We make motion components and sell them through dealers to builders of indexing tables and small robots. Our customers need a servo motor with a harmonic gearhead, supplied as one closed unit, that turns a table or a robot link in either direction without end. They bolt it on in any attitude, so grease must stay inside. Loads must not drop when power fails. Dealers must be able to renew wearing motor parts with hand tools, without opening the gear.

The host has a sharp-edged 105 H7 locating bore and four M8 threads on a 125 mm circle, in a square. The driven hub has a 20 mm bore and a keyway for a 6 x 6 x 25 key (DIN 6885 B), and is held by an M6 end screw. The middle of the hub is 35 mm ahead of the mounting face. Cables leave on one side. The unit works in dry rooms.

Our shop turns, mills, grinds, cuts sheet and winds coils. Outside firms cast, forge, mould, stamp, harden, plate, and supply gears and electronics.

| Need | Target or limit |
|---|---|
| Volume | 400 a year |
| Continuous output, 25 °C room | 30 N m at 38 rpm |
| Peak torque | 100 N m |
| Shaft load at the hub | 784 N radial or 784 N axial |
| Host's amplifier | two-wire reversible output, 75 V, 3.1 A, 9 A peak; switched 24 V, 0.5 A |
| Holding torque without power | at least 60 N m |
| Position feedback | at least 50,000 counts per output turn; A, B and index as pairs; 7 to 12 V, at most 160 mA |
| Shaft run-out | at most 0.05 mm |
| Length behind mounting face | at most 310 mm |
| Cross-section, cables apart | within 130 x 130 mm, centred on the axis |
| Mass | at most 7 kg |

---

**What 30 N m at 38 rpm asks of the motor**

The output is 30 N m x 3.98 rad/s = 119 W. A ratio of 80 to 1, from 160 teeth in 162, puts the motor at 3,040 rpm. With a gear efficiency of 72 %, still to be tested, it needs 30 / (80 x 0.72) = 0.52 N m. A ratio of 50 would need 0.83 N m. At the same loading the armature stack would grow from 35 to 56 mm, and a 200-line encoder would give only 40,000 counts.

The amplifier has two motor wires. A brushless motor would need its own 75 V, 9 A switching stage inside a hot housing, so I choose brushes and make them easy to change.

**One line from shaft to encoder**

Shaft, bearings, gear, motor, brake and encoder stand on one axis. That gives 278 mm behind the mounting face.

A brake on the output would need 60 N m. Scaled by the cube of its diameter from a 48 mm, 1 N m brake, it would be about 190 mm across and miss the 130 mm square. On the motor shaft, 1 N m holds 80 N m at the output.

The encoder also goes on the motor: 200 lines x 4 x 80 = 64,000 counts. On the output, 50,000 counts would need 12,500 lines. The price is that the encoder can't see the gear wind up.

**Carrying 784 N on a short bearing pair**

Two 7006 B bearings, 30 x 55 x 13, stand 23 mm apart between ball centres. Back to back, their 40 degree contact lines meet the axis 59 mm apart; face to face, only 13 mm. The hub load acts 57 mm ahead of the pair's middle, a moment of 45 N m. That makes a couple of 0.76 kN back to back, against 3.5 kN face to face.

A locknut closes the pair on two spacers ground to one length. The preload is about 1.9 kN, well above the 784 N axial load.

The aluminium housing outgrows the steel bearing stack when warm: 36.5 mm x 12 millionths x 60 K = 0.026 mm. The shim under the cover is therefore picked 0.03 to 0.04 mm thicker than its measured room.

**Getting 100 N m through the gear and shaft**

The gear is a bought size 25 set rated 63 N m. The 100 N m peak rests on the supplier's limit for short peaks, which must be confirmed.

Six M5 screws hold the cup to the shaft through a steel clamp ring. At 9 kN each they grip 6 x 9,000 x 0.15 x 0.015 = 121 N m. A diamond pin clocks the cup and backs up the friction. Twelve M4 screws on a 75 mm circle clamp the ring gear between housing and adapter, and each needs 100 / (12 x 0.0375 x 0.15) = 1.5 kN. The seam beside the ring gear stays 0.3 mm open, so the clamp force can't bypass it.

The output key carries 10 kN at peak, or 160 MPa on 2.5 x 25 mm. The 20 mm shaft, taken as 16.5 mm behind the keyway, sees 113 MPa in torsion. At the keyway's end the hub load adds 784 x 0.014 = 11 N m, or 25 MPa in bending: about 200 MPa together, against some 650 MPa yield if quenched and tempered. It is 42CrMo4, to be hardened under the seal and ground between centres for run-out.

**A motor that fits inside 75 V**

The armature is 50 mm across, with 21 slots, and runs 0.5 mm inside four samarium cobalt magnets. With 798 conductors in two paths and about 0.83 mWb a pole it gives 0.21 N m per ampere. At 3,040 rpm the back voltage is 0.21 x 318 = 67 V. The load takes 0.52 / 0.21 = 2.5 A, and I allow 0.4 A for friction and iron losses. At this 2.9 A, hot resistance and brush drop bring the voltage to about 74 V. One volt in hand is too thin: the magnets' Br, 0.90 to 0.94 T, can alone move the back voltage by 3 V. This stays open. With 18 turns a coil instead of 19 the motor would need about 3.5 V less, but 3.0 A, and its peak at 9 A would fall from 104 to about 99 N m, so the winding must be settled on measured magnets.

The tie bolts pass between the magnets, 0.75 mm from the armature and 0.25 mm from the tube. The 5 mm steel tube wall carries the flux between poles. Three dowels fix cage, shields and tube in angle, so the brushes sit near neutral and both directions behave alike.

Each brush is 4 x 6 mm and carries 1.45 A at rated load, or 6 A/cm². A spring of 0.1 N/mm, squeezed 12 mm, gives 1.2 N, or 50 kPa. After 5 mm of wear it gives 29 kPa.

The front 6001 bearing locates the rotor and takes the wave generator's thrust. The rear 6000 floats on a wave washer.

**Heat, grease and dust**

At rated load the motor takes 2.9 A x 74 V = 215 W and the output shaft delivers 119 W. Some 95 W from motor and gear, and 7 W from the brake coil, leave through the housings and the host's plate. Front housing, adapter, rear shield and can are 6061-T6, and the brake coil lies flat on the rear shield.

I estimate 88 °C at the encoder in a 25 °C room. Its plugs are rated 105 °C, so a 40 °C room would leave them only about 2 K. The encoder's own heat isn't in that estimate: it draws 0.97 W and sends 0.48 W on to the amplifier, and the 0.5 W that stays could use up those 2 K. A room that warm would need plugs with a higher rating, or less torque.

The can's wall is as hot and would burn a hand. A yellow hot-surface triangle, 25 mm a side, is therefore stuck on the can. The manual must tell builders to keep the unit out of reach and dealers to let it cool before they touch it.

Lip seals close the output shaft and the passage from gear to motor. O-rings close the housing joints and each motor screw, since grease may stand against any joint. Others under the brush caps keep carbon dust in.

**How 400 a year shapes the pieces**

The round housings, shields, rings and can are turned from bar, tube or billet, then drilled or milled. Castings would still need every seat machined. Shape follows the lathe: seats that must agree are cut in one chucking where they can be reached from one end.

Two pieces justify tools. There are 70 laminations a unit, or 28,000 a year, so they are stamped. The 1,600 brush holders are moulded round brass guides, which gives insulation and a squaring rib in one piece. Gear set, bearings, brake, magnets, commutator, code disc and read head are bought.

**Three cables, none across the joint**

All cables leave through glands on one side: two M16, one M12. The motor cable has two 1.25 mm² cores, clipped to two brush guides; jumpers feed the opposite pair. The brake cable reaches the coil through the encoder board. The encoder cable has eight 0.14 mm² cores. The rotating output carries no wire.

Six of the encoder's cores carry A, B and index as pairs, and two bring the supply. A line driver on the encoder board makes the pairs, and a converter beside it makes 5 V. If the amplifier closes each pair with 100 ohm, 4 V drives 40 mA through it. With 30 mA for the read head and 5 mA for the driver itself, that is 3 x 40 + 30 + 5 = 155 mA at 5 V. From a 7 V supply, at an assumed converter efficiency of 80 %, it takes 155 x 5 / (7 x 0.8) = 138 mA.

**Assembly and what a dealer can reach**

The shaft with its preloaded bearings drops into the warmed housing, followed by shim and cover. Cup, ring gear and adapter go on from behind. The motor is closed on the bench with two tie bolts and gets its brake, can and encoder. Its wave generator then enters the cup, and six M4 screws hold the motor.

A slotted cap gives access to each brush from outside. The can's lid comes off with two screws and the encoder board with four. Disc and read head seat on a shoulder and pegs, so nothing needs setting.

**Check against the brief**

| Target | Verdict |
|---|---|
| 400 a year | the processes suit it; shop hours to be worked out; not costed |
| 30 N m at 38 rpm, 25 °C | to be tested once the winding is settled; 74 V of 75 V, 2.9 A of 3.1 A |
| 100 N m peak | to be tested; about 104 N m at 9 A, or 99 N m with 18 turns a coil; gear peak limit to confirm |
| 784 N radial or axial | met for static strength, 200 of 650 MPa, and preload, 1.9 kN; fatigue at the keyway to be worked out, bearing life to be worked out and tested |
| Amplifier | motor as above; brake met, 7 W / 24 V = 0.3 A |
| Hold 60 N m | met, 80 N m |
| Feedback | 64,000 counts met; A, B and index as pairs met by the line driver; 140 mA of 160 mA to be tested |
| Run-out 0.05 mm | to be tested |
| Host interfaces | met: 105 h7 pilot with root undercut, four 9 mm holes, 20 h6 shaft with its middle 35 mm ahead, 6 mm key, M6; cables on one side |
| Endless turning, both ways | met, no stop and no wire at the output |
| Length 310 mm | met, 278 mm |
| 130 mm square | met; the brake gland reaches 58 mm from the axis |
| Mass 7 kg | met, about 6 kg |
| Any attitude, grease kept in | to be tested |
| Wearing motor parts by hand tools, gear shut | met for brushes, and for the brake once encoder and can are off; missed for front bearing and armature, whose end screw is inside the gear: they need a coupling outside it, unless the buyer exempts them |

The weak spots are the single volt in hand, the warm encoder, the 20 % grip margin at the cup and a shim that must be measured for every unit. The wave washer takes up the front motor bearing's axial play with about 40 N, but a greater rearward thrust from the wave generator, as in hard braking, could still shift the rotor by up to about 0.14 mm. The gear supplier must state that thrust; above 29 N, the least that the washer gives with its tolerances, a stiffer one is needed.

design.py (build123d, millimetres) builds the pieces and their assembly, and ends with product, the parts list, where each made piece names the folder of its shop programs. Its other words: bodies: what moves as one, the first standing still; joins: how the copies of a body hold; joints: a tree, each at 0 in the pose drawn; couples: gears, screws, belts and cables; cables: drawn only; order: each copy with the way it comes from, and how far; show: about six seconds of the product at work; stands: false if it is held, hung or bolted down; mounted: what a wall, door or bench holds; in_place: wound, tied or threaded where it sits; yearly: how many are made in a year; spec: the ratings, loads, sizes and flows of such a product; drives: what moves each axis; tools: tool points with their payload; unit: two parts of one bought reducer or screw. Part 1 of 3:

FILE: design.py
"""Brushed DC servo actuator with a size 25 strain wave gear, holding brake and optical encoder."""

import math

from build123d import *


# Every coaxial piece is built about its own z, which points to the rear. Names in _Y are stations behind the mounting face.
# Angles count from the gland side, clockwise seen from the shaft end.

# Fits and threads
SLIP = 0.04  # comes off a spigot that is pushed in by hand
TIGHT = 0.01  # goes on a journal under a bearing ring, k5
KEY_GRIP = 0.03  # comes off the width of a keyway, P9
EDGE = 0.3  # broken edge
LEAD_IN = 0.5
FLOAT = 1  # left before a step that must not touch, or taken by a taper between two seats
PITCH = {2: 0.4, 2.5: 0.45, 3: 0.5, 4: 0.7, 5: 0.8, 6: 1}
CLEAR = {2: 2.4, 3: 3.4, 4: 4.5, 5: 5.5}
HEAD = {2: (3.8, 1.5), 3: (5.5, 2.5), 4: (7, 3), 5: (8.5, 4)}  # ISO 4762: head diameter and key
FLAT_HEAD, FLAT_HEAD_SINK = 6.72, 6.8  # ISO 10642 M3 and its countersink
DRILL_POINT = 140

# Front housing
FLANGE, FLANGE_T, FLANGE_R = 110, 14, 8
AXIS_Z = FLANGE / 2
MOUNT_PCD, MOUNT_HOLE, MOUNT_SINK = 125, 9, 10.4  # for M8
MOUNT_ANGLES = range(45, 360, 90)
PILOT_D, PILOT_H = 105, 4  # h7
UNDERCUT, UNDERCUT_W, UNDERCUT_RAMP = 0.4, 1.5, 0.9  # at the pilot's root, so that the flange seats on a sharp-edged bore
NECK_D, NECK_R = 86, 3
GEAR_D = 96
FINS_Y, FIN_R, GROOVE_Y, GROOVE_W, GROOVE_PITCH, GROOVES = 46, 1, 53, 5, 9, 3
GROOVE_D = NECK_D
ADAPTER_Y, SEAM = 81, 0.3  # the seam stays open with paint on both rims, so that the screws clamp the ring gear
CUP_ROOM_D, CUP_ROOM_Y, SHOULDER_D = 67, 44, 49

# Bearing cover and output seal
COVER_D = 92
COVER_T, COVER_PLAY = 7.5, 0.1
CONE_D, NOSE_D, NOSE_Y = 69, 49, -16
COVER_PCD, COVER_ANGLES = 82, range(30, 360, 60)
COVER_CBORE = 7.5
COVER_CBORE_H, COVER_TAP = 4.3, 8
COVER_BACK_Y = COVER_T - PILOT_H
OUTPUT_SEAL = (25, 45, 7)
SEAL_STOP_D, SEAL_STOP_T, NUT_ROOM_D = 38, 2, 48

# Output shaft and its bearings
SHAFT_D, TIP_Y, STEP_Y, STEP_R = 20, -52, -18, 0.8  # h6
OUTPUT_KEY, KEYWAY_L, KEY_ANGLE = (6, 6, 25), 31, 20  # DIN 6885 B
KEY_DEPTH, KEY_ROOM = {2: 1.2, 3: 1.8, 4: 2.5, 6: 3.5}, {2: 1, 3: 1.4, 4: 1.8}  # DIN 6885, in the shaft and in the hub
END_TAP, END_CENTRE = 12, 8  # M6 behind a 60 degree centre, its depth
# A matched pair of 40 degree bearings stands back to back, so that its lines of contact meet the axis 59 mm apart. The locknut
# closes it on two spacers of one length, to 1.9 kN of preload with the fits. 784 N on the shaft end moves the cup's teeth 0.01 mm, and 0.02 when hot.
OUTPUT_BEARING = (30, 55, 13)  # 7006 B
OUTPUT_SEAT_D = OUTPUT_BEARING[1] - 0.02  # N7, so that little play is left when the aluminium is warm
SPACER_L, SPACER_D, OUTER_SPACER_BORE = 10, 36, 47
# The shim is picked thicker than its measured room, so that the cover still clamps the outer rings when the aluminium has grown with heat.
SHIM_T, SHIM_NIP = 0.5, (0.03, 0.04)  # the room, and the least and most that the shim is thicker
NUT_D, NUT_W, NUT_PITCH, NUT_THREAD_Y = 45, 7, 1.5, -5  # KM6
RELIEF_D, RELIEF_W, BACK_CENTRE = 27.6, 3, 4
BEARING_1_Y = COVER_BACK_Y + SHIM_T
BEARING_2_Y = BEARING_1_Y + OUTPUT_BEARING[2] + SPACER_L
SHOULDER_Y = BEARING_2_Y + OUTPUT_BEARING[2]
RELIEF_Y = BEARING_1_Y - 1

# Strain wave gear, size 25, 160 teeth in 162
RATIO = 80
PITCH_D, CUP_BORE, CUP_WALL = 63.5, 61.4, 0.4
CUP_Y, BOSS_D, BOSS_T, BOSS_BORE = 50, 40, 4, 20
CUP_PCD, CUP_ANGLES, CUP_TAP = 30, range(30, 360, 60), 6.2
# The pilot centres the cup, and one diamond pin clocks it: its lands bear the way of the torque, and leave 0.1 of room along the radius.
# The six screws, class 12.9 at 9 N m, grip with 120 N m before the pin takes any load.
CUP_DOWEL_D, CUP_DOWEL_L, CUP_DOWEL_IN, CUP_DOWEL_LAND = 5, 10, 6.2, 1
CLAMP_T = 3
RING_D, RING_W, RING_Y = 85, 12, 78
RING_PCD, RING_ANGLES, RING_TAP = 75, range(15, 360, 30), 8.5
WAVE_Y, WAVE_W, WAVE_OVAL, WAVE_BALL, WAVE_BALLS = 80, 9, 0.8, 5.5, 23
CAM_D, CAM_W = 45.2, 8
HUB_Y, HUB_L, HUB_D, HUB_FLANGE_T, HUB_SLEEVE_D, HUB_BORE = 70, 23, 28, 8, 18, 11
SLIDER_T, TONGUE_W, TONGUE_H, TONGUE_ANGLE = 3, 5, 2, 45
HUB_KEY, HUB_KEY_Y, HUB_SCREW_ANGLES = (4, 4, 16), 80, (0, 90)
HUB_RING_Z, HUB_RING_T = HUB_FLANGE_T + SLIDER_T + CAM_W, 1.2
HUB_BACK_Y = HUB_Y + HUB_L
END_WASHER = (4.3, 16, 3)  # bridges the hub's bore under the end screw

# Motor adapter
MOTOR_Y = 113
ADAPTER_L = MOTOR_Y - ADAPTER_Y
ADAPTER_BORE, RING_CBORE, RING_SCREW_Y = 65, 7.5, 96
CORD, CORD_GAP, CORD_GROOVE = 1.5, 1.15, 2  # O-rings, squeezed 23 %
SCREW_RING, SCREW_POCKET = (5, 1), (7.2, 0.75)  # an O-ring keeps the grease out of each motor screw's hole
PLUG_Y, PLUG_ANGLE, PLUG_SEAT_R, PLUG_SEAT_D = 101, -60, 46, 14
PLUG_THREAD = (8, 1)
LABEL_Y, LABEL_L, LABEL_ARC, LABEL_T, LABEL_R = 82, 27, 44, 0.3, 1.5

# Front shield
SHIELD_D, SHIELD_T, SHIELD_PCD, SHIELD_ANGLES, SHIELD_TAP = 90, 5, 80, range(30, 360, 60), 8.5
SHIELD_Y = MOTOR_Y - SHIELD_T
SHIELD_WEB_D, SHIELD_WEB_Y, SHIELD_BOSS_D, SHIELD_BOSS_Y = 62, 104, 36, 94
MOTOR_SEAL, MOTOR_SEAL_Y = (15, 26, 7), 94.5
# The front bearing locates the rotor without play: a retainer clamps its outer ring, and the end screw draws the wave generator's hub,
# the hardened seal sleeve and its inner ring against the shaft's collar.
FRONT_BEARING, FRONT_BEARING_Y = (12, 28, 8), 105  # 6001
FRONT_BEARING_BACK_Y, SEAL_SLEEVE_L = FRONT_BEARING_Y + FRONT_BEARING[2], FRONT_BEARING_Y - HUB_BACK_Y
SLEEVE_PLAY = 0.03  # filled with retaining compound, so that no grease creeps under the sleeve
RETAINER_D, RETAINER_BORE, RETAINER_T, RETAINER_GAP = 45, 24, 3, 0.2
RETAINER_PCD, RETAINER_ANGLES, RETAINER_TAP = 36, (60, 180, 300), 5.6
DOWEL_D, DOWEL_L, DOWEL_IN, DOWEL_R, DOWEL_ANGLE = 2, 5, 3, 33.75, 90
DOWEL_ROOM = 0.8  # drilled below a dowel in its blind hole

# Motor tube and magnets. Three dowels tie cage, front shield, tube and rear shield together, and set the brushes within half a degree of neutral.
MOTOR_D = 70
TUBE_L, TUBE_BORE, SPIGOT_D, SPIGOT_L, REAR_SPIGOT_L = 55, 60, 65, 3, 5
NOTCH_W, NOTCH_H, REAR_DOWEL_OUT = DOWEL_D + 0.1, 3.2, 2
REAR_DOWEL_HOLE = DOWEL_D - 0.02  # tube and cage shut the front dowels in; the rear one holds by its press fit alone
POLE_ANGLES = range(45, 360, 90)
MAGNET_Y, MAGNET_L, MAGNET_ARC, AIR_GAP, GLUE_LINE = 125, 37, 64, 0.5, 0.05
CAGE_BORE, CAGE_WEB_Y, CAGE_LUG_BORE, CAGE_LUG_H, CAGE_POCKET_ARC = 48, 123.5, 52, 4, MAGNET_ARC + 0.4
CAGE_DOWEL_R, CAGE_FORK_W, CAGE_FUNNEL = 28, 5, 8  # a fork with a funnel leads each tie bolt to its thread
TUBE_RING = 61  # O-rings in both sockets keep the brush dust in
TIE_PCD, TIE_ANGLES, TIE_L, TIE_HEAD_Y, TIE_TAP, TIE_MOUTH = 55.5, (90, 270), 90, 200, 7.5, 5

# Armature
ARMATURE_D, STACK_Y, LAMINATION_T, LAMINATIONS, STACK_BORE = 50, 126, 0.5, 70, 14
# The teeth carry about 1.8 T under a pole. Each slot has 20 mm2, of which its 38 wires fill 38 %.
SLOTS, TOOTH_W, SLOT_FLOOR_R, SLOT_TOP_R, SLOT_LIP_R, SLOT_MOUTH = 21, 3.5, 14.5, 23.5, 24.2, 1.6
STACK_L = LAMINATIONS * LAMINATION_T
# Stack and commutator each slide over a plain length and find their key before they bite the knurl, so the bars line up with the slots.
STACK_KEY, STACK_KEY_Y, STACK_KNURL_L = (3, 3, 25), 148, 29
COMMUTATOR_KEY, COMMUTATOR_KEY_Y, KEYWAY_PLAY = (3, 3, 14), 182, 0.05
# Liners, an insulating lamination at each end and a sleeve under each coil head keep the wire off the steel.
END_LAMINATION_T, END_LAMINATION_BORE, SLEEVE_D = 1, 17, 18
LINER_T, LINER_PLAY, LINER_OUT, WEDGE_T = 0.2, 0.05, 1.5, 0.5
COIL_HEAD_L, COIL_HEAD_D = 6.5, 45.5
COMMUTATOR_Y, COMMUTATOR_L, COMMUTATOR_D, COMMUTATOR_BORE, COMMUTATOR_CORE = 172, 15, 28, 12, 22
RISER_D, RISER_L, BAR_GAP = 31, 2.5, 0.6
COLLAR_D, ROTOR_TIP_Y, ROTOR_TAP, ROTOR_CENTRE = 16, 70.5, 9, 5

# Rear shield and brush gear
REAR_SHIELD_Y = MOTOR_Y + TUBE_L
BRUSH_Y, HOLDER_D, HOLDER_TOP_R, CAP_D, CAP_TOP_R = 180, 14, 38.5, 13, 41.5
CAP_SLOT, CAP_SLOT_H = 2, 1.3
BRUSH_W, BRUSH_T, BRUSH_L, BRUSH_PLATE_D, BRUSH_PLATE_T = 6, 4, 11, 8.8, 0.6  # oblong, so that it can't go in crosswise
# The spring has 0.1 N/mm: 1.2 N or 50 kPa on a new brush, and 30 kPa after 5 mm of wear.
SPRING_WIRE, SPRING_D, SPRING_TURNS, SPRING_FREE, BRUSH_SPRING = 0.3, 3.75, 17, 20, 8
PIGTAIL_D, PIGTAIL_R, PIGTAIL_TURNS = 0.9, 0.85, 2.5  # coiled, with 8 mm of slack
# The brass guide is moulded into the holder by its head and a knurl. The cap screws into that head, so its force stays in the brass.
GUIDE_D, GUIDE_L, GUIDE_PLAY, GUIDE_HEAD_D, GUIDE_FLOOR_T = 9.1, 17, 0.1, 11.5, 1
GUIDE_TOP_R = COMMUTATOR_D / 2 + BRUSH_L + BRUSH_SPRING
GUIDE_FOOT_R = GUIDE_TOP_R - GUIDE_L
HOLDER_NECK_D, HOLDER_STEP_R, HOLDER_FOOT_R = 12, 31, 23
HOLDER_KEY_D, HOLDER_KEY_R, HOLDER_KEY_L = 2, 5.9, 3  # a rib in a notch of the shield squares the brush to the bars
CAP_THREAD, CAP_GAP = (10, 0.75), 0.5  # the head stays clear, so that the cap clamps the brush's plate on the guide
HOLDER_MOUTH, CAP_RELIEF, CAP_CORD = (10.6, 1.5), (9, 1.3), 1  # an O-ring in the mouth keeps the dust in
CAP_FOOT_R, CAP_RELIEF_R = GUIDE_TOP_R + BRUSH_PLATE_T, HOLDER_TOP_R - HOLDER_MOUTH[1]
TERMINAL_R, TERMINAL_GROOVE, TERMINAL_GRIP = 21, (8.6, 3), 0.15  # a spring clip in a groove of each guide takes the wires
BARREL_OUT, BARREL_D, BARREL_L, MOTOR_LEAD_D = 7.5, 3.4, 7, 2
CLIP_PCD, CLIP_ANGLES, CLIP_TAP, CLIP_REACH, CLIP_W, CLIP_T = 34, (105, 255), 5.5, 5.5, 6, 0.8  # hold the jumpers on the back wall
REAR_BEARING, REAR_BEARING_Y, REAR_HOLE = (10, 26, 8), 197, 20  # 6000
# The wave washer is squeezed 1.8 mm to its working height and gives 40 N; the lengths in its stack change that by 11 N at most.
WAVE_WASHER_FREE, WAVE_WASHER_H, WASHER_SHIM = 3.2, 1.4, (19, 26, 0.5)
WASHER_DRAWN_IN = 0.2
WASHER_SHIM_Y = REAR_BEARING_Y + REAR_BEARING[2] + WAVE_WASHER_H
TIE_CBORE = 7.5

# Brake
# Its coil lies flat on the rear shield, which takes its 7 W. The disc floats on a square hub that is keyed to the shaft, between a shoulder and a circlip.
BRAKE_Y, BRAKE_D, BRAKE_PCD, BRAKE_ANGLES, BRAKE_TAP = 213, 48, 41, (60, 180, 300), 9
BRAKE_COIL_L, BRAKE_PLATE_T, BRAKE_DISC_T, BRAKE_FLANGE_T, BRAKE_GAP, BRAKE_SLEEVE = 16, 3, 4.8, 3, 0.1, 5.5
BRAKE_DISC_Z = BRAKE_COIL_L + BRAKE_PLATE_T + BRAKE_GAP
BRAKE_L = BRAKE_DISC_Z + BRAKE_DISC_T + BRAKE_GAP + BRAKE_FLANGE_T
BRAKE_PILOT_D, BRAKE_PILOT_H = 28, 1.5
BRAKE_BORE, BRAKE_HUB_D, BRAKE_HUB_SQUARE, BRAKE_HUB_L, BRAKE_HUB_PLAY, BRAKE_KEY = 8, 18, 14, 10, 0.1, (2, 2, 8)
BRAKE_HUB_Y, BRAKE_SHOULDER_D = BRAKE_Y + BRAKE_COIL_L, 9.8
BRAKE_KEY_Y, SHAFT_CLIP_Y = BRAKE_HUB_Y + BRAKE_HUB_L / 2, BRAKE_HUB_Y + BRAKE_HUB_L
SHAFT_CLIP = (7.6, 0.9, 0.8)  # DIN 471: groove, its width, ring
LEAD_D, LEAD_Y, LEAD_R, LEAD_ANGLES = 1, 220, 29, (17, 21)

# Encoder
# It stands on a rib of the can, 5 mm of air from the brake, and runs at the heat of the can's wall: 88 C in a room of 25 C at rated load.
RIB_Y, RIB_T, RIB_BORE, RIB_PCD, RIB_NOTCH_W, RIB_NOTCH_ARC = 241, 6, 52, 58, 10, 40
RIB_BACK_Y, RIB_NOTCH_R = RIB_Y + RIB_T, 25.5
BASE_D, BASE_T, BASE_SPIGOT_L, BASE_BORE, BASE_ANGLES = 63, 4, 2, 15, range(45, 360, 90)
BASE_NOTCH_X, BASE_NOTCH_W, BASE_NOTCH_R = 25, 26, 3  # the brake's wires pass here
ENCODER_Y = RIB_BACK_Y + BASE_T
# The hub is screwed against a shoulder of the shaft and the head stands on two pegs, so nothing is set by hand.
DISC_D, DISC_BORE, DISC_T, DISC_Z = 30, 10, 1, 2.5
DISC_HUB_Y, DISC_HUB_D, DISC_HUB_L, DISC_HUB_BORE, DISC_WASHER = 246, 14, 9.5, 6, (3.2, 9, 0.8)
DISC_SEAT_T, DISC_WASHER_Y = ENCODER_Y + DISC_Z - DISC_HUB_Y, DISC_HUB_Y + DISC_HUB_L
ROTOR_END_Y, DISC_TAP, DISC_CENTRE = DISC_WASHER_Y - 0.5, 8, 4
READER_IN_R, READER_FORK_R, READER_OUT_R, READER_W, READER_H, READER_SHELF_H, READER_EAR_T = 8, 18, 22, 12, 8, 4.4, 2
READER_SLOT = DISC_T + 2 * 0.75
READER_SCREWS, READER_PEGS, READER_PEG = [(-17.5, -8.5), (-17.5, 8.5)], [(-10, 0), (-20, 0)], (2, 1.5)
READER_PINS, PIN_W, PIN_L, PIN_HOLE = [(-20, 2.54 * k) for k in range(-2, 3)], 0.6, 4, 1
HEAD_SOCKET = (2.5, 12.7, 5)  # under the board, which lifts off the head's pins
SHROUD_D, SHROUD_BORE, SHROUD_H, SHROUD_BAY_R, SHROUD_BAY_W, SHROUD_BAY_ARC = 51, 34, 9.5, 19.5, 8, 52
BOARD_D, BOARD_PCD, BOARD_ANGLES, BOARD_T, BOARD_HOLE = 54, 43, range(45, 360, 90), 1.6, 3.2
BOARD_Y = ENCODER_Y + SHROUD_H
SOCKET_PITCH, SOCKET_W, SOCKET_H, SOCKET_FLOOR, SOCKET_MATED = 1.25, 4.25, 4.05, 1.6, 7.3  # GH series, top entry
SOCKET_AT, SOCKET_POLES, LINK_SOCKETS = (9, 0), 8, [(20, 7.5), (20, -7.5)]  # the board links the brake's leads to its cable
DRIVER_AT, DRIVER, DRIVER_SPAN, DRIVER_PITCH = (-8, 0), (3.9, 9.9, 1.75), 6, 1.27  # SO16, with its width over the leads
CONVERTER_AT, CONVERTER = (1, 0), (3, 3.8, 1.6)

# Rear can and glands. The can is a sleeve, wired from its open end once it is on, and shut by an inset lid.
CAN_Y, CAN_L, CAN_D, CAN_R = 204, 74, 73, 1.5
CAN_BORE, CAN_REAR_BORE, CAN_SEAT_D = 62, 64, 66
CAN_SCREW_Y, CAN_TAP = 208.5, 6
LID_D, LID_T, LID_ANGLES = 67, 4, (90, 270)
LID_SCREW_RING, LID_POCKET = (3, 1), (4.6, 3.2)  # an O-ring under each head seals on the screw's plain shank
LID_Y = CAN_Y + CAN_L - LID_T
WARNING_Y, WARNING_ANGLE, WARNING_R, WARNING_T = 236, -90, 14.4, 0.2  # the can's wall is hot enough to burn a hand
GLAND_PITCH, GLAND_THREAD_L = 1.5, 6
GLAND_M16 = dict(d=16, flats=19, high=23, seal=13.2, seat=23)
GLAND_M12 = dict(d=12, flats=15, high=21, seal=9.8, seat=19)
MOTOR_GLAND_Y, MOTOR_GLAND_R, MOTOR_CABLE = 185, 33.5, 6.5
BRAKE_GLAND_Y, BRAKE_GLAND_R, BRAKE_CABLE = 228, 35, 5
ENCODER_GLAND_Y, ENCODER_GLAND_R, ENCODER_CABLE = 266, 35.5, 5.5

UP = (Align.CENTER, Align.CENTER, Align.MIN)
DOWN = (Align.CENTER, Align.CENTER, Align.MAX)


def C(size):
    return "chamfer", size


def R(size):
    return "radius", size


def from_station(y, section):
    return [(d, z - y, *corner) for d, z, *corner in section]


def ring_section(bore, d, length):
    return [(bore, 0, C(EDGE)), (d, 0, C(EDGE)), (d, length, C(EDGE)), (bore, length, C(EDGE))]


# Half sections of the turned pieces: diameter, place along the axis, and how the corner is broken.
FLANGE_CORNERS_D = 2 * ((FLANGE / 2 - FLANGE_R) * math.sqrt(2) + FLANGE_R)
HOUSING_SECTION = [
    (COVER_D, -PILOT_H, C(EDGE)), (PILOT_D - SLIP / 2, -PILOT_H, C(LEAD_IN)), (PILOT_D - SLIP / 2, 0), (FLANGE_CORNERS_D + 1, 0), (FLANGE_CORNERS_D + 1, FLANGE_T),
    (NECK_D, FLANGE_T, R(NECK_R)), (NECK_D, FINS_Y, R(NECK_R)), (GEAR_D, FINS_Y, R(FIN_R)), (GEAR_D, ADAPTER_Y - SEAM, C(EDGE)),
    (RING_D, ADAPTER_Y - SEAM, C(EDGE)), (RING_D, RING_Y), (CUP_ROOM_D, RING_Y, C(LEAD_IN)), (CUP_ROOM_D, CUP_ROOM_Y, R(2)), (SHOULDER_D, CUP_ROOM_Y, C(LEAD_IN)),
    (SHOULDER_D, SHOULDER_Y), (OUTPUT_SEAT_D, SHOULDER_Y), (OUTPUT_SEAT_D, COVER_BACK_Y + CORD_GAP, C(EDGE)),
    (OUTPUT_BEARING[1] + 2 * CORD_GROOVE, COVER_BACK_Y + CORD_GAP), (OUTPUT_BEARING[1] + 2 * CORD_GROOVE, COVER_BACK_Y), (COVER_D, COVER_BACK_Y)]
UNDERCUT_PATH = [(PILOT_D - SLIP / 2, -UNDERCUT_W), (PILOT_D - SLIP / 2 - 2 * UNDERCUT, UNDERCUT_RAMP - UNDERCUT_W), (PILOT_D - SLIP / 2 - 2 * UNDERCUT, 0, R(UNDERCUT)), (PILOT_D + 1, 0)]
SEAL_BACK_Y = NOSE_Y + OUTPUT_SEAL[2]
COVER_SECTION = [
    (OUTPUT_SEAL[1], NOSE_Y, C(EDGE)), (NOSE_D, NOSE_Y), (CONE_D, -PILOT_H), (COVER_D - COVER_PLAY, -PILOT_H, C(EDGE)), (COVER_D - COVER_PLAY, COVER_BACK_Y, C(LEAD_IN)),
    (NUT_ROOM_D, COVER_BACK_Y, C(EDGE)), (NUT_ROOM_D, SEAL_BACK_Y + SEAL_STOP_T, R(1)), (SEAL_STOP_D, SEAL_BACK_Y + SEAL_STOP_T), (SEAL_STOP_D, SEAL_BACK_Y), (OUTPUT_SEAL[1], SEAL_BACK_Y)]
JOURNAL_D = OUTPUT_BEARING[0] + TIGHT
SHAFT_END_Y = CUP_Y + BOSS_T + CLAMP_T - 1
OUTPUT_SECTION = [
    (0, TIP_Y), (SHAFT_D, TIP_Y, C(0.8)), (SHAFT_D, STEP_Y, R(STEP_R)), (OUTPUT_SEAL[0], STEP_Y, C(0.8)), (OUTPUT_SEAL[0], NUT_THREAD_Y), (OUTPUT_BEARING[0], NUT_THREAD_Y, C(1.2)),
    (OUTPUT_BEARING[0], RELIEF_Y + 1), (JOURNAL_D, RELIEF_Y + 2), (JOURNAL_D, SHOULDER_Y), (BOSS_D, SHOULDER_Y, C(LEAD_IN)),
    (BOSS_D, CUP_Y, C(LEAD_IN)), (BOSS_BORE - SLIP / 2, CUP_Y), (BOSS_BORE - SLIP / 2, SHAFT_END_Y, C(LEAD_IN)), (0, SHAFT_END_Y)]
SPACER_SECTION = ring_section(OUTPUT_BEARING[0] + 0.1, SPACER_D, SPACER_L)
OUTER_SPACER_SECTION = ring_section(OUTER_SPACER_BORE, OUTPUT_BEARING[1] - 0.2, SPACER_L)
CLAMP_SECTION = [(BOSS_BORE + 0.2, 0, C(EDGE)), (BOSS_D, 0, R(1)), (BOSS_D, CLAMP_T, C(EDGE)), (BOSS_BORE + 0.2, CLAMP_T, C(EDGE))]
REBATE_D, REBATE_H = RING_D + 2 * CORD_GROOVE, CORD_GAP - SEAM
ADAPTER_SECTION = from_station(ADAPTER_Y, [
    (REBATE_D, ADAPTER_Y), (GEAR_D, ADAPTER_Y, C(EDGE)), (GEAR_D, MOTOR_Y, R(1)), (SHIELD_D, MOTOR_Y, C(0.6)), (SHIELD_D, SHIELD_Y), (ADAPTER_BORE, SHIELD_Y, C(EDGE)),
    (ADAPTER_BORE, RING_Y + RING_W, C(EDGE)), (RING_D, RING_Y + RING_W), (RING_D, ADAPTER_Y + REBATE_H, C(EDGE)), (REBATE_D, ADAPTER_Y + REBATE_H)])
SHIELD_BACK_Y = MOTOR_Y + SPIGOT_L
MOTOR_SEAL_BACK_Y = MOTOR_SEAL_Y + MOTOR_SEAL[2]
RECESS_D, RECESS_Y = RETAINER_D + 0.2, FRONT_BEARING_BACK_Y - RETAINER_GAP
FRONT_SHIELD_SECTION = from_station(SHIELD_Y, [
    (MOTOR_SEAL[1], SHIELD_BOSS_Y, C(LEAD_IN)), (SHIELD_BOSS_D, SHIELD_BOSS_Y, C(1)), (SHIELD_BOSS_D, SHIELD_WEB_Y, R(2)), (SHIELD_WEB_D, SHIELD_WEB_Y, C(LEAD_IN)), (SHIELD_WEB_D, SHIELD_Y),
    (SHIELD_D - SLIP, SHIELD_Y, C(EDGE)), (SHIELD_D - SLIP, MOTOR_Y, C(EDGE)), (SPIGOT_D - SLIP, MOTOR_Y), (SPIGOT_D - SLIP, SHIELD_BACK_Y, C(LEAD_IN)), (RECESS_D, SHIELD_BACK_Y, C(EDGE)), (RECESS_D, RECESS_Y),
    (FRONT_BEARING[1], RECESS_Y, C(LEAD_IN)), (FRONT_BEARING[1], FRONT_BEARING_Y), (RETAINER_BORE, FRONT_BEARING_Y), (RETAINER_BORE, MOTOR_SEAL_BACK_Y), (MOTOR_SEAL[1], MOTOR_SEAL_BACK_Y)])
RETAINER_SECTION = ring_section(RETAINER_BORE, RETAINER_D, RETAINER_T)
CAGE_D, CAGE_TOP_Y = TUBE_BORE - 2 * GLUE_LINE, MAGNET_Y + CAGE_LUG_H
CAGE_SECTION = from_station(SHIELD_BACK_Y, [
    (CAGE_BORE, SHIELD_BACK_Y, C(EDGE)), (CAGE_D, SHIELD_BACK_Y, C(EDGE)), (CAGE_D, CAGE_TOP_Y, C(LEAD_IN)), (CAGE_LUG_BORE, CAGE_TOP_Y, C(EDGE)), (CAGE_LUG_BORE, CAGE_WEB_Y), (CAGE_BORE, CAGE_WEB_Y, C(EDGE))])
SOCKET_L, REAR_SOCKET_L = SPIGOT_L + CORD_GAP, REAR_SPIGOT_L + CORD_GAP
TUBE_SECTION = [
    (SPIGOT_D, 0, C(EDGE)), (MOTOR_D, 0, C(EDGE)), (MOTOR_D, TUBE_L, C(0.2)), (SPIGOT_D, TUBE_L, C(EDGE)), (SPIGOT_D, TUBE_L - REAR_SOCKET_L),
    (TUBE_BORE, TUBE_L - REAR_SOCKET_L, C(EDGE)), (TUBE_BORE, SOCKET_L, C(EDGE)), (SPIGOT_D, SOCKET_L)]
WASHER_SEAT_Y, BRAKE_PILOT_Y = WASHER_SHIM_Y + WASHER_SHIM[2], BRAKE_Y + BRAKE_PILOT_H
REAR_SHIELD_SECTION = from_station(REAR_SHIELD_Y, [
    (TUBE_BORE, REAR_SHIELD_Y - REAR_SPIGOT_L, C(EDGE)), (SPIGOT_D - SLIP, REAR_SHIELD_Y - REAR_SPIGOT_L, C(LEAD_IN)), (SPIGOT_D - SLIP, REAR_SHIELD_Y), (MOTOR_D, REAR_SHIELD_Y, C(0.2)),
    (MOTOR_D, CAN_Y), (CAN_SEAT_D - SLIP, CAN_Y), (CAN_SEAT_D - SLIP, BRAKE_Y, C(EDGE)), (BRAKE_PILOT_D - SLIP, BRAKE_Y), (BRAKE_PILOT_D - SLIP, BRAKE_PILOT_Y, C(EDGE)),
    (REAR_HOLE, BRAKE_PILOT_Y, C(EDGE)), (REAR_HOLE, WASHER_SEAT_Y), (REAR_BEARING[1], WASHER_SEAT_Y), (REAR_BEARING[1], REAR_BEARING_Y, C(LEAD_IN)), (TUBE_BORE, REAR_BEARING_Y)])
STACK_SEAT_D, COMMUTATOR_SEAT_D = STACK_BORE + 0.08, COMMUTATOR_BORE + 0.04  # both knurled
FRONT_JOURNAL_D, REAR_JOURNAL_D = FRONT_BEARING[0] + TIGHT, REAR_BEARING[0] + TIGHT
# What goes on once the armature is in its bearings slides on by hand.
HUB_SEAT_D, BRAKE_SEAT_D, DISC_SEAT_D, SLEEVE_SEAT_D = HUB_BORE - TIGHT, BRAKE_BORE - TIGHT, DISC_HUB_BORE - TIGHT, FRONT_BEARING[0] - SLEEVE_PLAY
KNURL_END_Y, COMMUTATOR_BACK_Y, JOURNAL_END_Y = STACK_Y + STACK_KNURL_L, COMMUTATOR_Y + COMMUTATOR_L, REAR_BEARING_Y + REAR_BEARING[2] + FLOAT
ROTOR_SECTION = from_station(ROTOR_TIP_Y, [
    (0, ROTOR_TIP_Y), (HUB_SEAT_D, ROTOR_TIP_Y, C(EDGE)), (HUB_SEAT_D, HUB_BACK_Y + FLOAT), (SLEEVE_SEAT_D, HUB_BACK_Y + 2 * FLOAT),
    (SLEEVE_SEAT_D, FRONT_BEARING_Y), (FRONT_JOURNAL_D, FRONT_BEARING_Y + LEAD_IN), (FRONT_JOURNAL_D, FRONT_BEARING_BACK_Y),
    (COLLAR_D, FRONT_BEARING_BACK_Y, C(EDGE)), (COLLAR_D, STACK_Y), (STACK_SEAT_D, STACK_Y), (STACK_SEAT_D, KNURL_END_Y), (STACK_BORE - SLIP, KNURL_END_Y + FLOAT), (STACK_BORE - SLIP, COMMUTATOR_Y, C(EDGE)),
    (COMMUTATOR_SEAT_D, COMMUTATOR_Y), (COMMUTATOR_SEAT_D, COMMUTATOR_BACK_Y - FLOAT), (COMMUTATOR_BORE - SLIP, COMMUTATOR_BACK_Y), (COMMUTATOR_BORE - SLIP, REAR_BEARING_Y, C(0.2)),
    (REAR_JOURNAL_D, REAR_BEARING_Y), (REAR_JOURNAL_D, JOURNAL_END_Y), (BRAKE_SHOULDER_D, JOURNAL_END_Y + FLOAT), (BRAKE_SHOULDER_D, BRAKE_HUB_Y, C(0.2)),
    (BRAKE_SEAT_D, BRAKE_HUB_Y), (BRAKE_SEAT_D, DISC_HUB_Y, C(0.2)), (DISC_SEAT_D, DISC_HUB_Y), (DISC_SEAT_D, ROTOR_END_Y, C(EDGE)), (0, ROTOR_END_Y)])
ROTOR_KEYS = [(HUB_BORE, HUB_KEY, HUB_KEY_Y), (STACK_BORE, STACK_KEY, STACK_KEY_Y), (COMMUTATOR_BORE, COMMUTATOR_KEY, COMMUTATOR_KEY_Y), (BRAKE_BORE, BRAKE_KEY, BRAKE_KEY_Y)]
GUIDE_HEAD_R, GUIDE_H = GUIDE_TOP_R - GUIDE_FLOOR_T, CAP_RELIEF_R - GUIDE_FOOT_R
GUIDE_SECTION = from_station(GUIDE_FOOT_R, [
    (BRUSH_T, GUIDE_FOOT_R), (GUIDE_D, GUIDE_FOOT_R, C(LEAD_IN)), (GUIDE_D, GUIDE_HEAD_R), (GUIDE_HEAD_D, GUIDE_HEAD_R), (GUIDE_HEAD_D, CAP_RELIEF_R),
    (CAP_THREAD[0], CAP_RELIEF_R), (CAP_THREAD[0], GUIDE_TOP_R), (BRUSH_T, GUIDE_TOP_R)])
TERMINAL_GROOVE_Z = TERMINAL_R - TERMINAL_GROOVE[1] / 2 - GUIDE_FOOT_R
HOLDER_SECTION = from_station(HOLDER_STEP_R, [
    (GUIDE_D, HOLDER_FOOT_R), (HOLDER_NECK_D - 0.3, HOLDER_FOOT_R, C(EDGE)), (HOLDER_NECK_D - 0.1, HOLDER_STEP_R), (HOLDER_D - 0.15, HOLDER_STEP_R), (HOLDER_D - 0.3, HOLDER_TOP_R, R(EDGE)),
    (HOLDER_MOUTH[0], HOLDER_TOP_R, C(EDGE)), (HOLDER_MOUTH[0], CAP_RELIEF_R), (GUIDE_HEAD_D, CAP_RELIEF_R), (GUIDE_HEAD_D, GUIDE_HEAD_R), (GUIDE_D, GUIDE_HEAD_R)])
CAP_RELIEF_Z, CAP_HEAD_Z, CAP_H = CAP_RELIEF_R - CAP_FOOT_R, HOLDER_TOP_R + CAP_GAP - CAP_FOOT_R, CAP_TOP_R - CAP_FOOT_R
CAP_SECTION = [(0, 0), (CAP_THREAD[0], 0, C(LEAD_IN)), (CAP_THREAD[0], CAP_HEAD_Z), (CAP_D, CAP_HEAD_Z), (CAP_D, CAP_H, R(1.5)), (0, CAP_H)]
BASE_SECTION = [
    (BASE_BORE, -BASE_SPIGOT_L, C(EDGE)), (RIB_BORE - SLIP, -BASE_SPIGOT_L, C(LEAD_IN)), (RIB_BORE - SLIP, 0), (BASE_D, 0, C(EDGE)), (BASE_D, BASE_T, C(EDGE)), (BASE_BORE, BASE_T, C(EDGE))]
DISC_HUB_SECTION = [
    (DISC_HUB_BORE, 0, C(0.2)), (DISC_HUB_D, 0), (DISC_HUB_D, DISC_SEAT_T), (DISC_BORE - SLIP, DISC_SEAT_T), (DISC_BORE - SLIP, DISC_HUB_L, C(EDGE)), (DISC_HUB_BORE, DISC_HUB_L)]
SHROUD_SECTION = ring_section(SHROUD_BORE, SHROUD_D, SHROUD_H)
CAN_SECTION = from_station(CAN_Y, [
    (CAN_SEAT_D, CAN_Y, C(EDGE)), (CAN_D, CAN_Y, C(EDGE)), (CAN_D, CAN_Y + CAN_L, R(CAN_R)), (LID_D, CAN_Y + CAN_L, C(LEAD_IN)), (LID_D, LID_Y), (CAN_REAR_BORE, LID_Y, C(EDGE)), (CAN_REAR_BORE, RIB_BACK_Y),
    (RIB_BORE, RIB_BACK_Y, C(LEAD_IN)), (RIB_BORE, RIB_Y, C(EDGE)), (CAN_BORE, RIB_Y), (CAN_BORE, BRAKE_Y + CORD_GAP, C(EDGE)), (CAN_SEAT_D, BRAKE_Y + CORD_GAP)])
LID_SECTION = [(0, 0), (LID_D - SLIP, 0, C(EDGE)), (LID_D - SLIP, LID_T, C(EDGE)), (0, LID_T)]
LID_GROOVE_Z = (LID_T - CORD_GROOVE) / 2


def polar(r, angle):
    return r * math.cos(math.radians(angle)), r * math.sin(math.radians(angle))


def half_section(section):
    """The sketch that a turned piece is revolved from."""
    with BuildSketch() as sketch:
        Polygon(*[(d / 2, z) for d, z, *_ in section], align=None)
        for d, z, *corner in section:
            for kind, size in corner:
                (chamfer if kind == "chamfer" else fillet)(sketch.vertices().sort_by_distance((d / 2, z, 0))[0], size)
    return Plane.XZ * sketch.sketch


def groove(d0, d1, z, width):
    return half_section([(d0, z), (d1, z), (d1, z + width), (d0, z + width)])


def drill_depth(d, depth):
    """How deep the full diameter of the tap drill goes from the face for a blind thread."""
    return depth + 2.5 * PITCH[d]


def point_length(d):
    return d / 2 / math.tan(math.radians(DRILL_POINT / 2))


def tapped_hole(d, depth):
    """A blind thread with its tap drill, down from z = 0."""
    core, low = d - PITCH[d], drill_depth(d, depth)
    with BuildPart() as hole:
        revolve(half_section([(0, 0), (d, 0), (d, -depth), (core, -depth), (core, -low), (0, -low - point_length(core))]), Axis.Z)
    return hole.part


def dowel_hole(d, depth):
    """A blind hole for a dowel, down from z = 0."""
    low = depth + DOWEL_ROOM
    with BuildPart() as hole:
        revolve(half_section([(0, 0), (d, 0), (d, -low), (0, -low - point_length(d))]), Axis.Z)
    return hole.part


def bolt_circle(pcd, angles, z, front=False):
    """Places on a face that looks to the rear, or to the front, with their z out of the face."""
    return [Pos(*polar(pcd / 2, a), z) * Rot(180 * front, 0, 0) for a in angles]


def radial(z, r, angle=0):
    """A place on the side, with its z outward and its x along the axis."""
    return Rot(0, 0, angle) * Pos(r, 0, z) * Rot(0, 90, 0)


def key_seat(shaft_d, key, z):
    return radial(z, shaft_d / 2 - KEY_DEPTH[key[0]])


def hub_keyway(bore, key, length, play=0.0):
    """What a key takes out of its hub, on +x."""
    with BuildPart() as keyway:
        Box(bore / 2 + KEY_ROOM[key[0]], key[0] + play, length, align=(Align.MIN, Align.CENTER, Align.MIN))
    return keyway.part


def arc_slot(r, arc, width, angle, z):
    """The sketch of a slot that follows a circle, with its middle at the angle."""
    with BuildSketch() as slot:
        with BuildLine() as path:
            CenterArc((0, 0), r, angle - arc / 2, arc)
        SlotArc(path.edge(), width)
    return Plane.XY.offset(z) * slot.sketch


# Pieces made in the shop

def make_front_housing():
    with BuildPart() as housing:
        revolve(half_section(HOUSING_SECTION), Axis.Z)
        with BuildSketch():
            Circle(FLANGE_CORNERS_D)
            RectangleRounded(FLANGE, FLANGE, FLANGE_R, mode=Mode.SUBTRACT)
        extrude(amount=FLANGE_T, mode=Mode.SUBTRACT)
        chamfer([edge for face in housing.faces().filter_by(Plane.XY).filter_by_position(Axis.Z, 0, FLANGE_T) if face.bounding_box().size.X > PILOT_D for edge in face.outer_wire().edges()], LEAD_IN)
        revolve(half_section([*UNDERCUT_PATH, (PILOT_D + 1, -UNDERCUT_W)]), Axis.Z, mode=Mode.SUBTRACT)
        for k in range(GROOVES):
            revolve(groove(GROOVE_D, GEAR_D + 1, GROOVE_Y + k * GROOVE_PITCH, GROOVE_W), Axis.Z, mode=Mode.SUBTRACT)
        rims = housing.edges().filter_by(GeomType.CIRCLE).filter_by_position(Axis.Z, GROOVE_Y - 1, GROOVE_Y + GROOVES * GROOVE_PITCH - 1)
        fillet(rims.filter_by(lambda edge: edge.radius > GEAR_D / 2 - EDGE), FIN_R)
        with Locations(*bolt_circle(MOUNT_PCD, MOUNT_ANGLES, 0, front=True)):
            CounterSinkHole(MOUNT_HOLE / 2, MOUNT_SINK / 2, FLANGE_T + 1, 90)
        with Locations(*bolt_circle(COVER_PCD, COVER_ANGLES, COVER_BACK_Y, front=True)):
            add(tapped_hole(4, COVER_TAP), mode=Mode.SUBTRACT)
        with Locations(*bolt_circle(RING_PCD, RING_ANGLES, RING_Y)):
            add(tapped_hole(4, RING_TAP), mode=Mode.SUBTRACT)
    return housing.part


def make_bearing_cover():
    with BuildPart() as cover:
        revolve(half_section(COVER_SECTION), Axis.Z)
        with Locations(*bolt_circle(COVER_PCD, COVER_ANGLES, -PILOT_H, front=True)):
            CounterBoreHole(CLEAR[4] / 2, COVER_CBORE / 2, COVER_CBORE_H, COVER_T)
            CounterSinkHole(COVER_CBORE / 2, COVER_CBORE / 2 + EDGE, COVER_CBORE_H, 90)
    return cover.part


def make_output_shaft():
    with BuildPart() as shaft:
        revolve(half_section(OUTPUT_SECTION), Axis.Z)
        revolve(groove(RELIEF_D, BOSS_D, RELIEF_Y, RELIEF_W), Axis.Z, mode=Mode.SUBTRACT)
        with BuildSketch(key_seat(SHAFT_D, OUTPUT_KEY, TIP_Y)):  # open at the tip
            SlotOverall(2 * KEYWAY_L, OUTPUT_KEY[0] - KEY_GRIP)
        extrude(amount=OUTPUT_KEY[1], mode=Mode.SUBTRACT)
        with Locations(*bolt_circle(0, [0], TIP_Y, front=True)):
            add(tapped_hole(6, END_TAP), mode=Mode.SUBTRACT)
            CounterSinkHole(6 / 2, END_CENTRE / 2, 1, 60)
        with Locations((0, 0, SHAFT_END_Y)):
            Cone(0, BACK_CENTRE / 2, BACK_CENTRE / 2 / math.tan(math.radians(30)), align=DOWN, mode=Mode.SUBTRACT)
        with Locations(*bolt_circle(CUP_PCD, CUP_ANGLES, CUP_Y)):
            add(tapped_hole(5, CUP_TAP), mode=Mode.SUBTRACT)
        with Locations((CUP_PCD / 2, 0, CUP_Y)):
            add(dowel_hole(CUP_DOWEL_D, CUP_DOWEL_IN), mode=Mode.SUBTRACT)
    return shaft.part


def make_bearing_spacer():
    with BuildPart() as spacer:
        revolve(half_section(SPACER_SECTION), Axis.Z)
    return spacer.part


def make_outer_spacer():
    with BuildPart() as spacer:
        revolve(half_section(OUTER_SPACER_SECTION), Axis.Z)
    return spacer.part


def make_clamp_ring():
    with BuildPart() as ring:
        revolve(half_section(CLAMP_SECTION), Axis.Z)
        with Locations(*bolt_circle(CUP_PCD, CUP_ANGLES, CLAMP_T)):
            Hole(CLEAR[5] / 2)
    return ring.part


def make_motor_adapter():
    floor = SHIELD_Y - ADAPTER_Y
    with BuildPart() as adapter:
        revolve(half_section(ADAPTER_SECTION), Axis.Z)
        with Locations(*bolt_circle(RING_PCD, RING_ANGLES, floor)):
            CounterBoreHole(CLEAR[4] / 2, RING_CBORE / 2, SHIELD_Y - RING_SCREW_Y, floor)
        with Locations(*bolt_circle(SHIELD_PCD, SHIELD_ANGLES, floor)):
            add(tapped_hole(4, SHIELD_TAP), mode=Mode.SUBTRACT)
            Hole(SCREW_POCKET[0] / 2, SCREW_POCKET[1])
        with Locations(radial(PLUG_Y - ADAPTER_Y, GEAR_D / 2, PLUG_ANGLE)):
            CounterBoreHole(PLUG_THREAD[0] / 2, PLUG_SEAT_D / 2, GEAR_D / 2 - PLUG_SEAT_R, GEAR_D / 4)
    return adapter.part


def make_front_shield():
    back = SHIELD_BACK_Y - SHIELD_Y
    with BuildPart() as shield:
        revolve(half_section(FRONT_SHIELD_SECTION), Axis.Z)
        revolve(groove(SHIELD_D - 2 * CORD_GAP, GEAR_D, (SHIELD_T - CORD_GROOVE) / 2, CORD_GROOVE), Axis.Z, mode=Mode.SUBTRACT)
        with Locations(*bolt_circle(SHIELD_PCD, SHIELD_ANGLES, SHIELD_T)):
            Hole(CLEAR[4] / 2)
        with Locations(*bolt_circle(TIE_PCD, TIE_ANGLES, back)):
            add(tapped_hole(4, TIE_TAP), mode=Mode.SUBTRACT)
            CounterSinkHole(4 / 2, TIE_MOUTH / 2, 1, 90)
        with Locations(*bolt_circle(RETAINER_PCD, RETAINER_ANGLES, RECESS_Y - SHIELD_Y)):
            add(tapped_hole(3, RETAINER_TAP), mode=Mode.SUBTRACT)
        with Locations(*bolt_circle(2 * DOWEL_R, [DOWEL_ANGLE], SHIELD_T), (CAGE_DOWEL_R, 0, back)):
            add(dowel_hole(DOWEL_D, DOWEL_IN), mode=Mode.SUBTRACT)
    return shield.part


def make_bearing_retainer():
    with BuildPart() as retainer:
        revolve(half_section(RETAINER_SECTION), Axis.Z)
        with Locations(*bolt_circle(RETAINER_PCD, RETAINER_ANGLES, RETAINER_T)):
            CounterSinkHole(CLEAR[3] / 2, FLAT_HEAD_SINK / 2, RETAINER_T, 90)
    return retainer.part


def make_magnet_cage():
    floor, top = MAGNET_Y - SHIELD_BACK_Y, CAGE_TOP_Y - SHIELD_BACK_Y
    with BuildPart() as cage:
        revolve(half_section(CAGE_SECTION), Axis.Z)
        for a in POLE_ANGLES:  # each magnet stands on the floor of a pocket, between two lugs
            revolve(Rot(0, 0, a - CAGE_POCKET_ARC / 2) * groove(CAGE_BORE, MOTOR_D, floor, CAGE_LUG_H), Axis.Z, CAGE_POCKET_ARC, mode=Mode.SUBTRACT)
        with BuildSketch():
            with PolarLocations(TIE_PCD / 2, len(TIE_ANGLES), TIE_ANGLES[0]):
                SlotCenterPoint((CAGE_FORK_W, 0), (0, 0), CAGE_FORK_W)
        extrude(amount=top, mode=Mode.SUBTRACT)
        with Locations(*bolt_circle(TIE_PCD, TIE_ANGLES, top)):
            Cone(0, CAGE_FUNNEL / 2, CAGE_FUNNEL / 2, align=DOWN, mode=Mode.SUBTRACT)
        with Locations(*bolt_circle(2 * CAGE_DOWEL_R, [0], 0, front=True)):
            add(dowel_hole(NOTCH_W, DOWEL_L - DOWEL_IN), mode=Mode.SUBTRACT)
    return cage.part


def make_motor_tube():
    with BuildPart() as tube:
        revolve(half_section(TUBE_SECTION), Axis.Z)
        for z in (0, TUBE_L):  # a notch for the dowel of each shield
            with BuildSketch(radial(z, TUBE_BORE / 2, DOWEL_ANGLE)):
                SlotOverall(2 * NOTCH_H, NOTCH_W)
            extrude(amount=MOTOR_D - TUBE_BORE, mode=Mode.SUBTRACT)
    return tube.part


def make_rear_shield():
    back, holders = BRAKE_Y - REAR_SHIELD_Y, [radial(BRUSH_Y - REAR_SHIELD_Y, MOTOR_D / 2, a) for a in POLE_ANGLES]
    with BuildPart() as shield:
        revolve(half_section(REAR_SHIELD_SECTION), Axis.Z)
        with Locations(*bolt_circle(TIE_PCD, TIE_ANGLES, back)):
            CounterBoreHole(CLEAR[4] / 2, TIE_CBORE / 2, BRAKE_Y - TIE_HEAD_Y, BRAKE_Y - REAR_BEARING_Y)
        with Locations(*bolt_circle(BRAKE_PCD, BRAKE_ANGLES, back)):
            add(tapped_hole(3, BRAKE_TAP), mode=Mode.SUBTRACT)
        with Locations(*bolt_circle(CLIP_PCD, CLIP_ANGLES, REAR_BEARING_Y - REAR_SHIELD_Y, front=True)):
            add(tapped_hole(3, CLIP_TAP), mode=Mode.SUBTRACT)
        with Locations(*holders):
            CounterBoreHole(HOLDER_NECK_D / 2, HOLDER_D / 2, MOTOR_D / 2 - HOLDER_STEP_R, MOTOR_D / 4)
            with Locations((0, HOLDER_KEY_R)):
                Hole(HOLDER_KEY_D / 2, MOTOR_D / 4)
        with Locations(*[radial(CAN_SCREW_Y - REAR_SHIELD_Y, CAN_SEAT_D / 2, a) for a in POLE_ANGLES]):
            add(tapped_hole(3, CAN_TAP), mode=Mode.SUBTRACT)
        with Locations(radial(MOTOR_GLAND_Y - REAR_SHIELD_Y, MOTOR_D / 2)):
            CounterBoreHole(GLAND_M16["d"] / 2, GLAND_M16["seat"] / 2, MOTOR_D / 2 - MOTOR_GLAND_R, MOTOR_D / 4)
        with Locations(radial(-REAR_DOWEL_OUT, SPIGOT_D / 2, DOWEL_ANGLE)):
            Hole(REAR_DOWEL_HOLE / 2, DOWEL_L)
    return shield.part

def make_motor_shaft():
    with BuildPart() as shaft:
        revolve(half_section(ROTOR_SECTION), Axis.Z)
        revolve(groove(SHAFT_CLIP[0], COLLAR_D, SHAFT_CLIP_Y - ROTOR_TIP_Y, SHAFT_CLIP[1]), Axis.Z, mode=Mode.SUBTRACT)
        for d, key, y in ROTOR_KEYS:
            with BuildSketch(key_seat(d, key, y - ROTOR_TIP_Y)):
                SlotOverall(key[2], key[0] - KEY_GRIP)
            extrude(amount=key[1], mode=Mode.SUBTRACT)
        with Locations(*bolt_circle(0, [0], 0, front=True)):
            add(tapped_hole(4, ROTOR_TAP), mode=Mode.SUBTRACT)
            CounterSinkHole(4 / 2, ROTOR_CENTRE / 2, 1, 60)
        with Locations((0, 0, ROTOR_END_Y - ROTOR_TIP_Y)):
            add(tapped_hole(3, DISC_TAP), mode=Mode.SUBTRACT)
            CounterSinkHole(3 / 2, DISC_CENTRE / 2, 1, 60)
    return shaft.part


def slot_half_width(r):
    """Between teeth with parallel flanks."""
    return r * math.tan(math.pi / SLOTS) - TOOTH_W / 2 / math.cos(math.pi / SLOTS)


def slot_outline(inset=0.0):
    """One armature slot on +x, up to the root of its lips."""
    side = [(SLOT_FLOOR_R + inset, slot_half_width(SLOT_FLOOR_R + inset) - inset), (SLOT_TOP_R, slot_half_width(SLOT_TOP_R) - inset)]
    return [(x, -y) for x, y in side] + side[::-1]


def slot_punch():
    """The slot with its lips and its mouth."""
    mouth = [(SLOT_LIP_R, SLOT_MOUTH / 2), (ARMATURE_D / 2 + 0.5, SLOT_MOUTH / 2)]
    slot = slot_outline()
    return slot[:2] + [(x, -y) for x, y in mouth] + mouth[::-1] + slot[2:]


def slotted_disc(bore):
    with BuildSketch() as disc:
        Circle(ARMATURE_D / 2)
        Circle(bore / 2, mode=Mode.SUBTRACT)
        with PolarLocations(0, SLOTS):
            Polygon(*slot_punch(), align=None, mode=Mode.SUBTRACT)
    return disc.sketch


def make_lamination():
    with BuildPart() as lamination:
        extrude(slotted_disc(STACK_BORE), amount=LAMINATION_T)
        add(hub_keyway(STACK_BORE, STACK_KEY, LAMINATION_T, KEYWAY_PLAY), mode=Mode.SUBTRACT)
    return lamination.part


def make_end_lamination():
    with BuildPart() as lamination:
        extrude(slotted_disc(END_LAMINATION_BORE), amount=END_LAMINATION_T)
    return lamination.part


def make_brush_guide():
    with BuildPart() as guide:
        revolve(half_section(GUIDE_SECTION), Axis.Z)
        revolve(groove(TERMINAL_GROOVE[0], GUIDE_HEAD_D, TERMINAL_GROOVE_Z, TERMINAL_GROOVE[1]), Axis.Z, mode=Mode.SUBTRACT)
        Box(BRUSH_W + GUIDE_PLAY, BRUSH_T + GUIDE_PLAY, GUIDE_L, align=UP, mode=Mode.SUBTRACT)
    return guide.part


def make_brush_holder():
    rib = (HOLDER_KEY_D - 0.1) / 2
    with BuildPart() as holder:
        revolve(half_section(HOLDER_SECTION), Axis.Z)
        with Locations((0, HOLDER_KEY_R)):
            Cone(rib - 0.05, rib, HOLDER_KEY_L, align=DOWN)
    return holder.part


def make_brush_cap():
    with BuildPart() as cap:
        revolve(half_section(CAP_SECTION), Axis.Z)
        revolve(groove(CAP_RELIEF[0], CAP_D, CAP_RELIEF_Z, CAP_RELIEF[1]), Axis.Z, mode=Mode.SUBTRACT)
        with Locations((0, 0, CAP_H)):
            Box(CAP_SLOT, CAP_D + 1, CAP_SLOT_H, align=DOWN, mode=Mode.SUBTRACT)
    return cap.part


def make_encoder_base():
    with BuildPart() as base:
        revolve(half_section(BASE_SECTION), Axis.Z)
        with BuildSketch(Plane.XY.offset(-BASE_SPIGOT_L)):
            with Locations((BASE_NOTCH_X, 0)):
                RectangleRounded(BASE_NOTCH_W, BASE_NOTCH_W, BASE_NOTCH_R, align=(Align.MIN, Align.CENTER))
        extrude(amount=BASE_SPIGOT_L + BASE_T, mode=Mode.SUBTRACT)
        with Locations(*bolt_circle(RIB_PCD, [*BASE_ANGLES, *LID_ANGLES], BASE_T)):
            Hole(CLEAR[3] / 2)
        with Locations(*bolt_circle(BOARD_PCD, BOARD_ANGLES, BASE_T)):
            Hole(3 / 2)
        with Locations(*READER_SCREWS):
            Hole(2 / 2)
        with Locations(*READER_PEGS):
            Hole(READER_PEG[0] / 2)
    return base.part


def make_disc_hub():
    with BuildPart() as hub:
        revolve(half_section(DISC_HUB_SECTION), Axis.Z)
    return hub.part


def make_encoder_shroud():
    with BuildPart() as shroud:
        revolve(half_section(SHROUD_SECTION), Axis.Z)
        extrude(arc_slot(SHROUD_BAY_R, SHROUD_BAY_ARC, SHROUD_BAY_W, 180, 0), amount=SHROUD_H, mode=Mode.SUBTRACT)  # takes the read head
        with Locations(*bolt_circle(BOARD_PCD, BOARD_ANGLES, SHROUD_H)):
            Hole(CLEAR[3] / 2)
    return shroud.part


def make_encoder_board():
    with BuildPart() as board:
        Cylinder(BOARD_D / 2, BOARD_T, align=UP)
        with Locations(*bolt_circle(BOARD_PCD, BOARD_ANGLES, BOARD_T)):
            Hole(BOARD_HOLE / 2)
        with Locations(*READER_PINS):
            Hole(PIN_HOLE / 2)
    return board.part


def make_rear_can():
    with BuildPart() as can:
        revolve(half_section(CAN_SECTION), Axis.Z)
        extrude(arc_slot(RIB_NOTCH_R, RIB_NOTCH_ARC, RIB_NOTCH_W, 0, RIB_Y - CAN_Y), amount=RIB_T, mode=Mode.SUBTRACT)  # the brake's wires pass here
        with Locations(*bolt_circle(RIB_PCD, [*BASE_ANGLES, *LID_ANGLES], RIB_BACK_Y - CAN_Y)):
            Hole(3 / 2, RIB_T)
        with Locations(*[radial(CAN_SCREW_Y - CAN_Y, CAN_D / 2, a) for a in POLE_ANGLES]):
            CounterSinkHole(CLEAR[3] / 2, FLAT_HEAD_SINK / 2, CAN_D / 8, 90)
        for gland, y, r in ((GLAND_M16, BRAKE_GLAND_Y, BRAKE_GLAND_R), (GLAND_M12, ENCODER_GLAND_Y, ENCODER_GLAND_R)):
            with Locations(radial(y - CAN_Y, CAN_D / 2)):
                CounterBoreHole(gland["d"] / 2, gland["seat"] / 2, CAN_D / 2 - r, CAN_D / 4)
    return can.part


def make_can_lid():
    with BuildPart() as lid:
        revolve(half_section(LID_SECTION), Axis.Z)
        revolve(groove(LID_D - 2 * CORD_GAP, CAN_D, LID_GROOVE_Z, CORD_GROOVE), Axis.Z, mode=Mode.SUBTRACT)
        with Locations(*bolt_circle(RIB_PCD, LID_ANGLES, LID_T)):
            CounterSinkHole(CLEAR[3] / 2, FLAT_HEAD_SINK / 2, LID_T, 90)
            Hole(LID_POCKET[0] / 2, LID_POCKET[1])
    return lid.part


def make_rating_label():
    with BuildPart() as label:
        revolve(Rot(0, 0, -LABEL_ARC / 2) * groove(GEAR_D, GEAR_D + 2 * LABEL_T, 0, LABEL_L), Axis.Z, LABEL_ARC)
        fillet(label.edges().sort_by(SortBy.LENGTH)[:4], LABEL_R)
    return label.part



def make_circular_spline():
    with BuildPart() as ring:
        revolve(half_section([(PITCH_D + 0.1, 0), (RING_D - TIGHT, 0, C(LEAD_IN)), (RING_D - TIGHT, RING_W, C(LEAD_IN)), (PITCH_D + 0.1, RING_W)]), Axis.Z)
        with Locations(*bolt_circle(RING_PCD, RING_ANGLES, RING_W)):
            Hole(CLEAR[4] / 2)
    return ring.part


def make_flexspline():
    teeth, rim, outside = RING_Y - CUP_Y, RING_Y + RING_W - CUP_Y - 0.5, CUP_BORE + 2 * CUP_WALL
    with BuildPart() as cup:
        revolve(half_section([
            (BOSS_BORE, 0, C(EDGE)), (BOSS_D, 0), (BOSS_D, 1), (outside, 1, R(2)), (outside, teeth - 2), (PITCH_D - 0.1, teeth), (PITCH_D - 0.1, rim),
            (CUP_BORE, rim), (CUP_BORE, 1.5, R(1.6)), (BOSS_D, 1.5, R(1.5)), (BOSS_D, BOSS_T), (BOSS_BORE, BOSS_T)]), Axis.Z)
        with Locations(*bolt_circle(CUP_PCD, CUP_ANGLES, BOSS_T)):
            Hole(CLEAR[5] / 2)
        with Locations((CUP_PCD / 2, 0, BOSS_T)):
            Hole(CUP_DOWEL_D / 2 + TIGHT)
    return cup.part


def oval(d):
    return d / 2, d / 2 - WAVE_OVAL
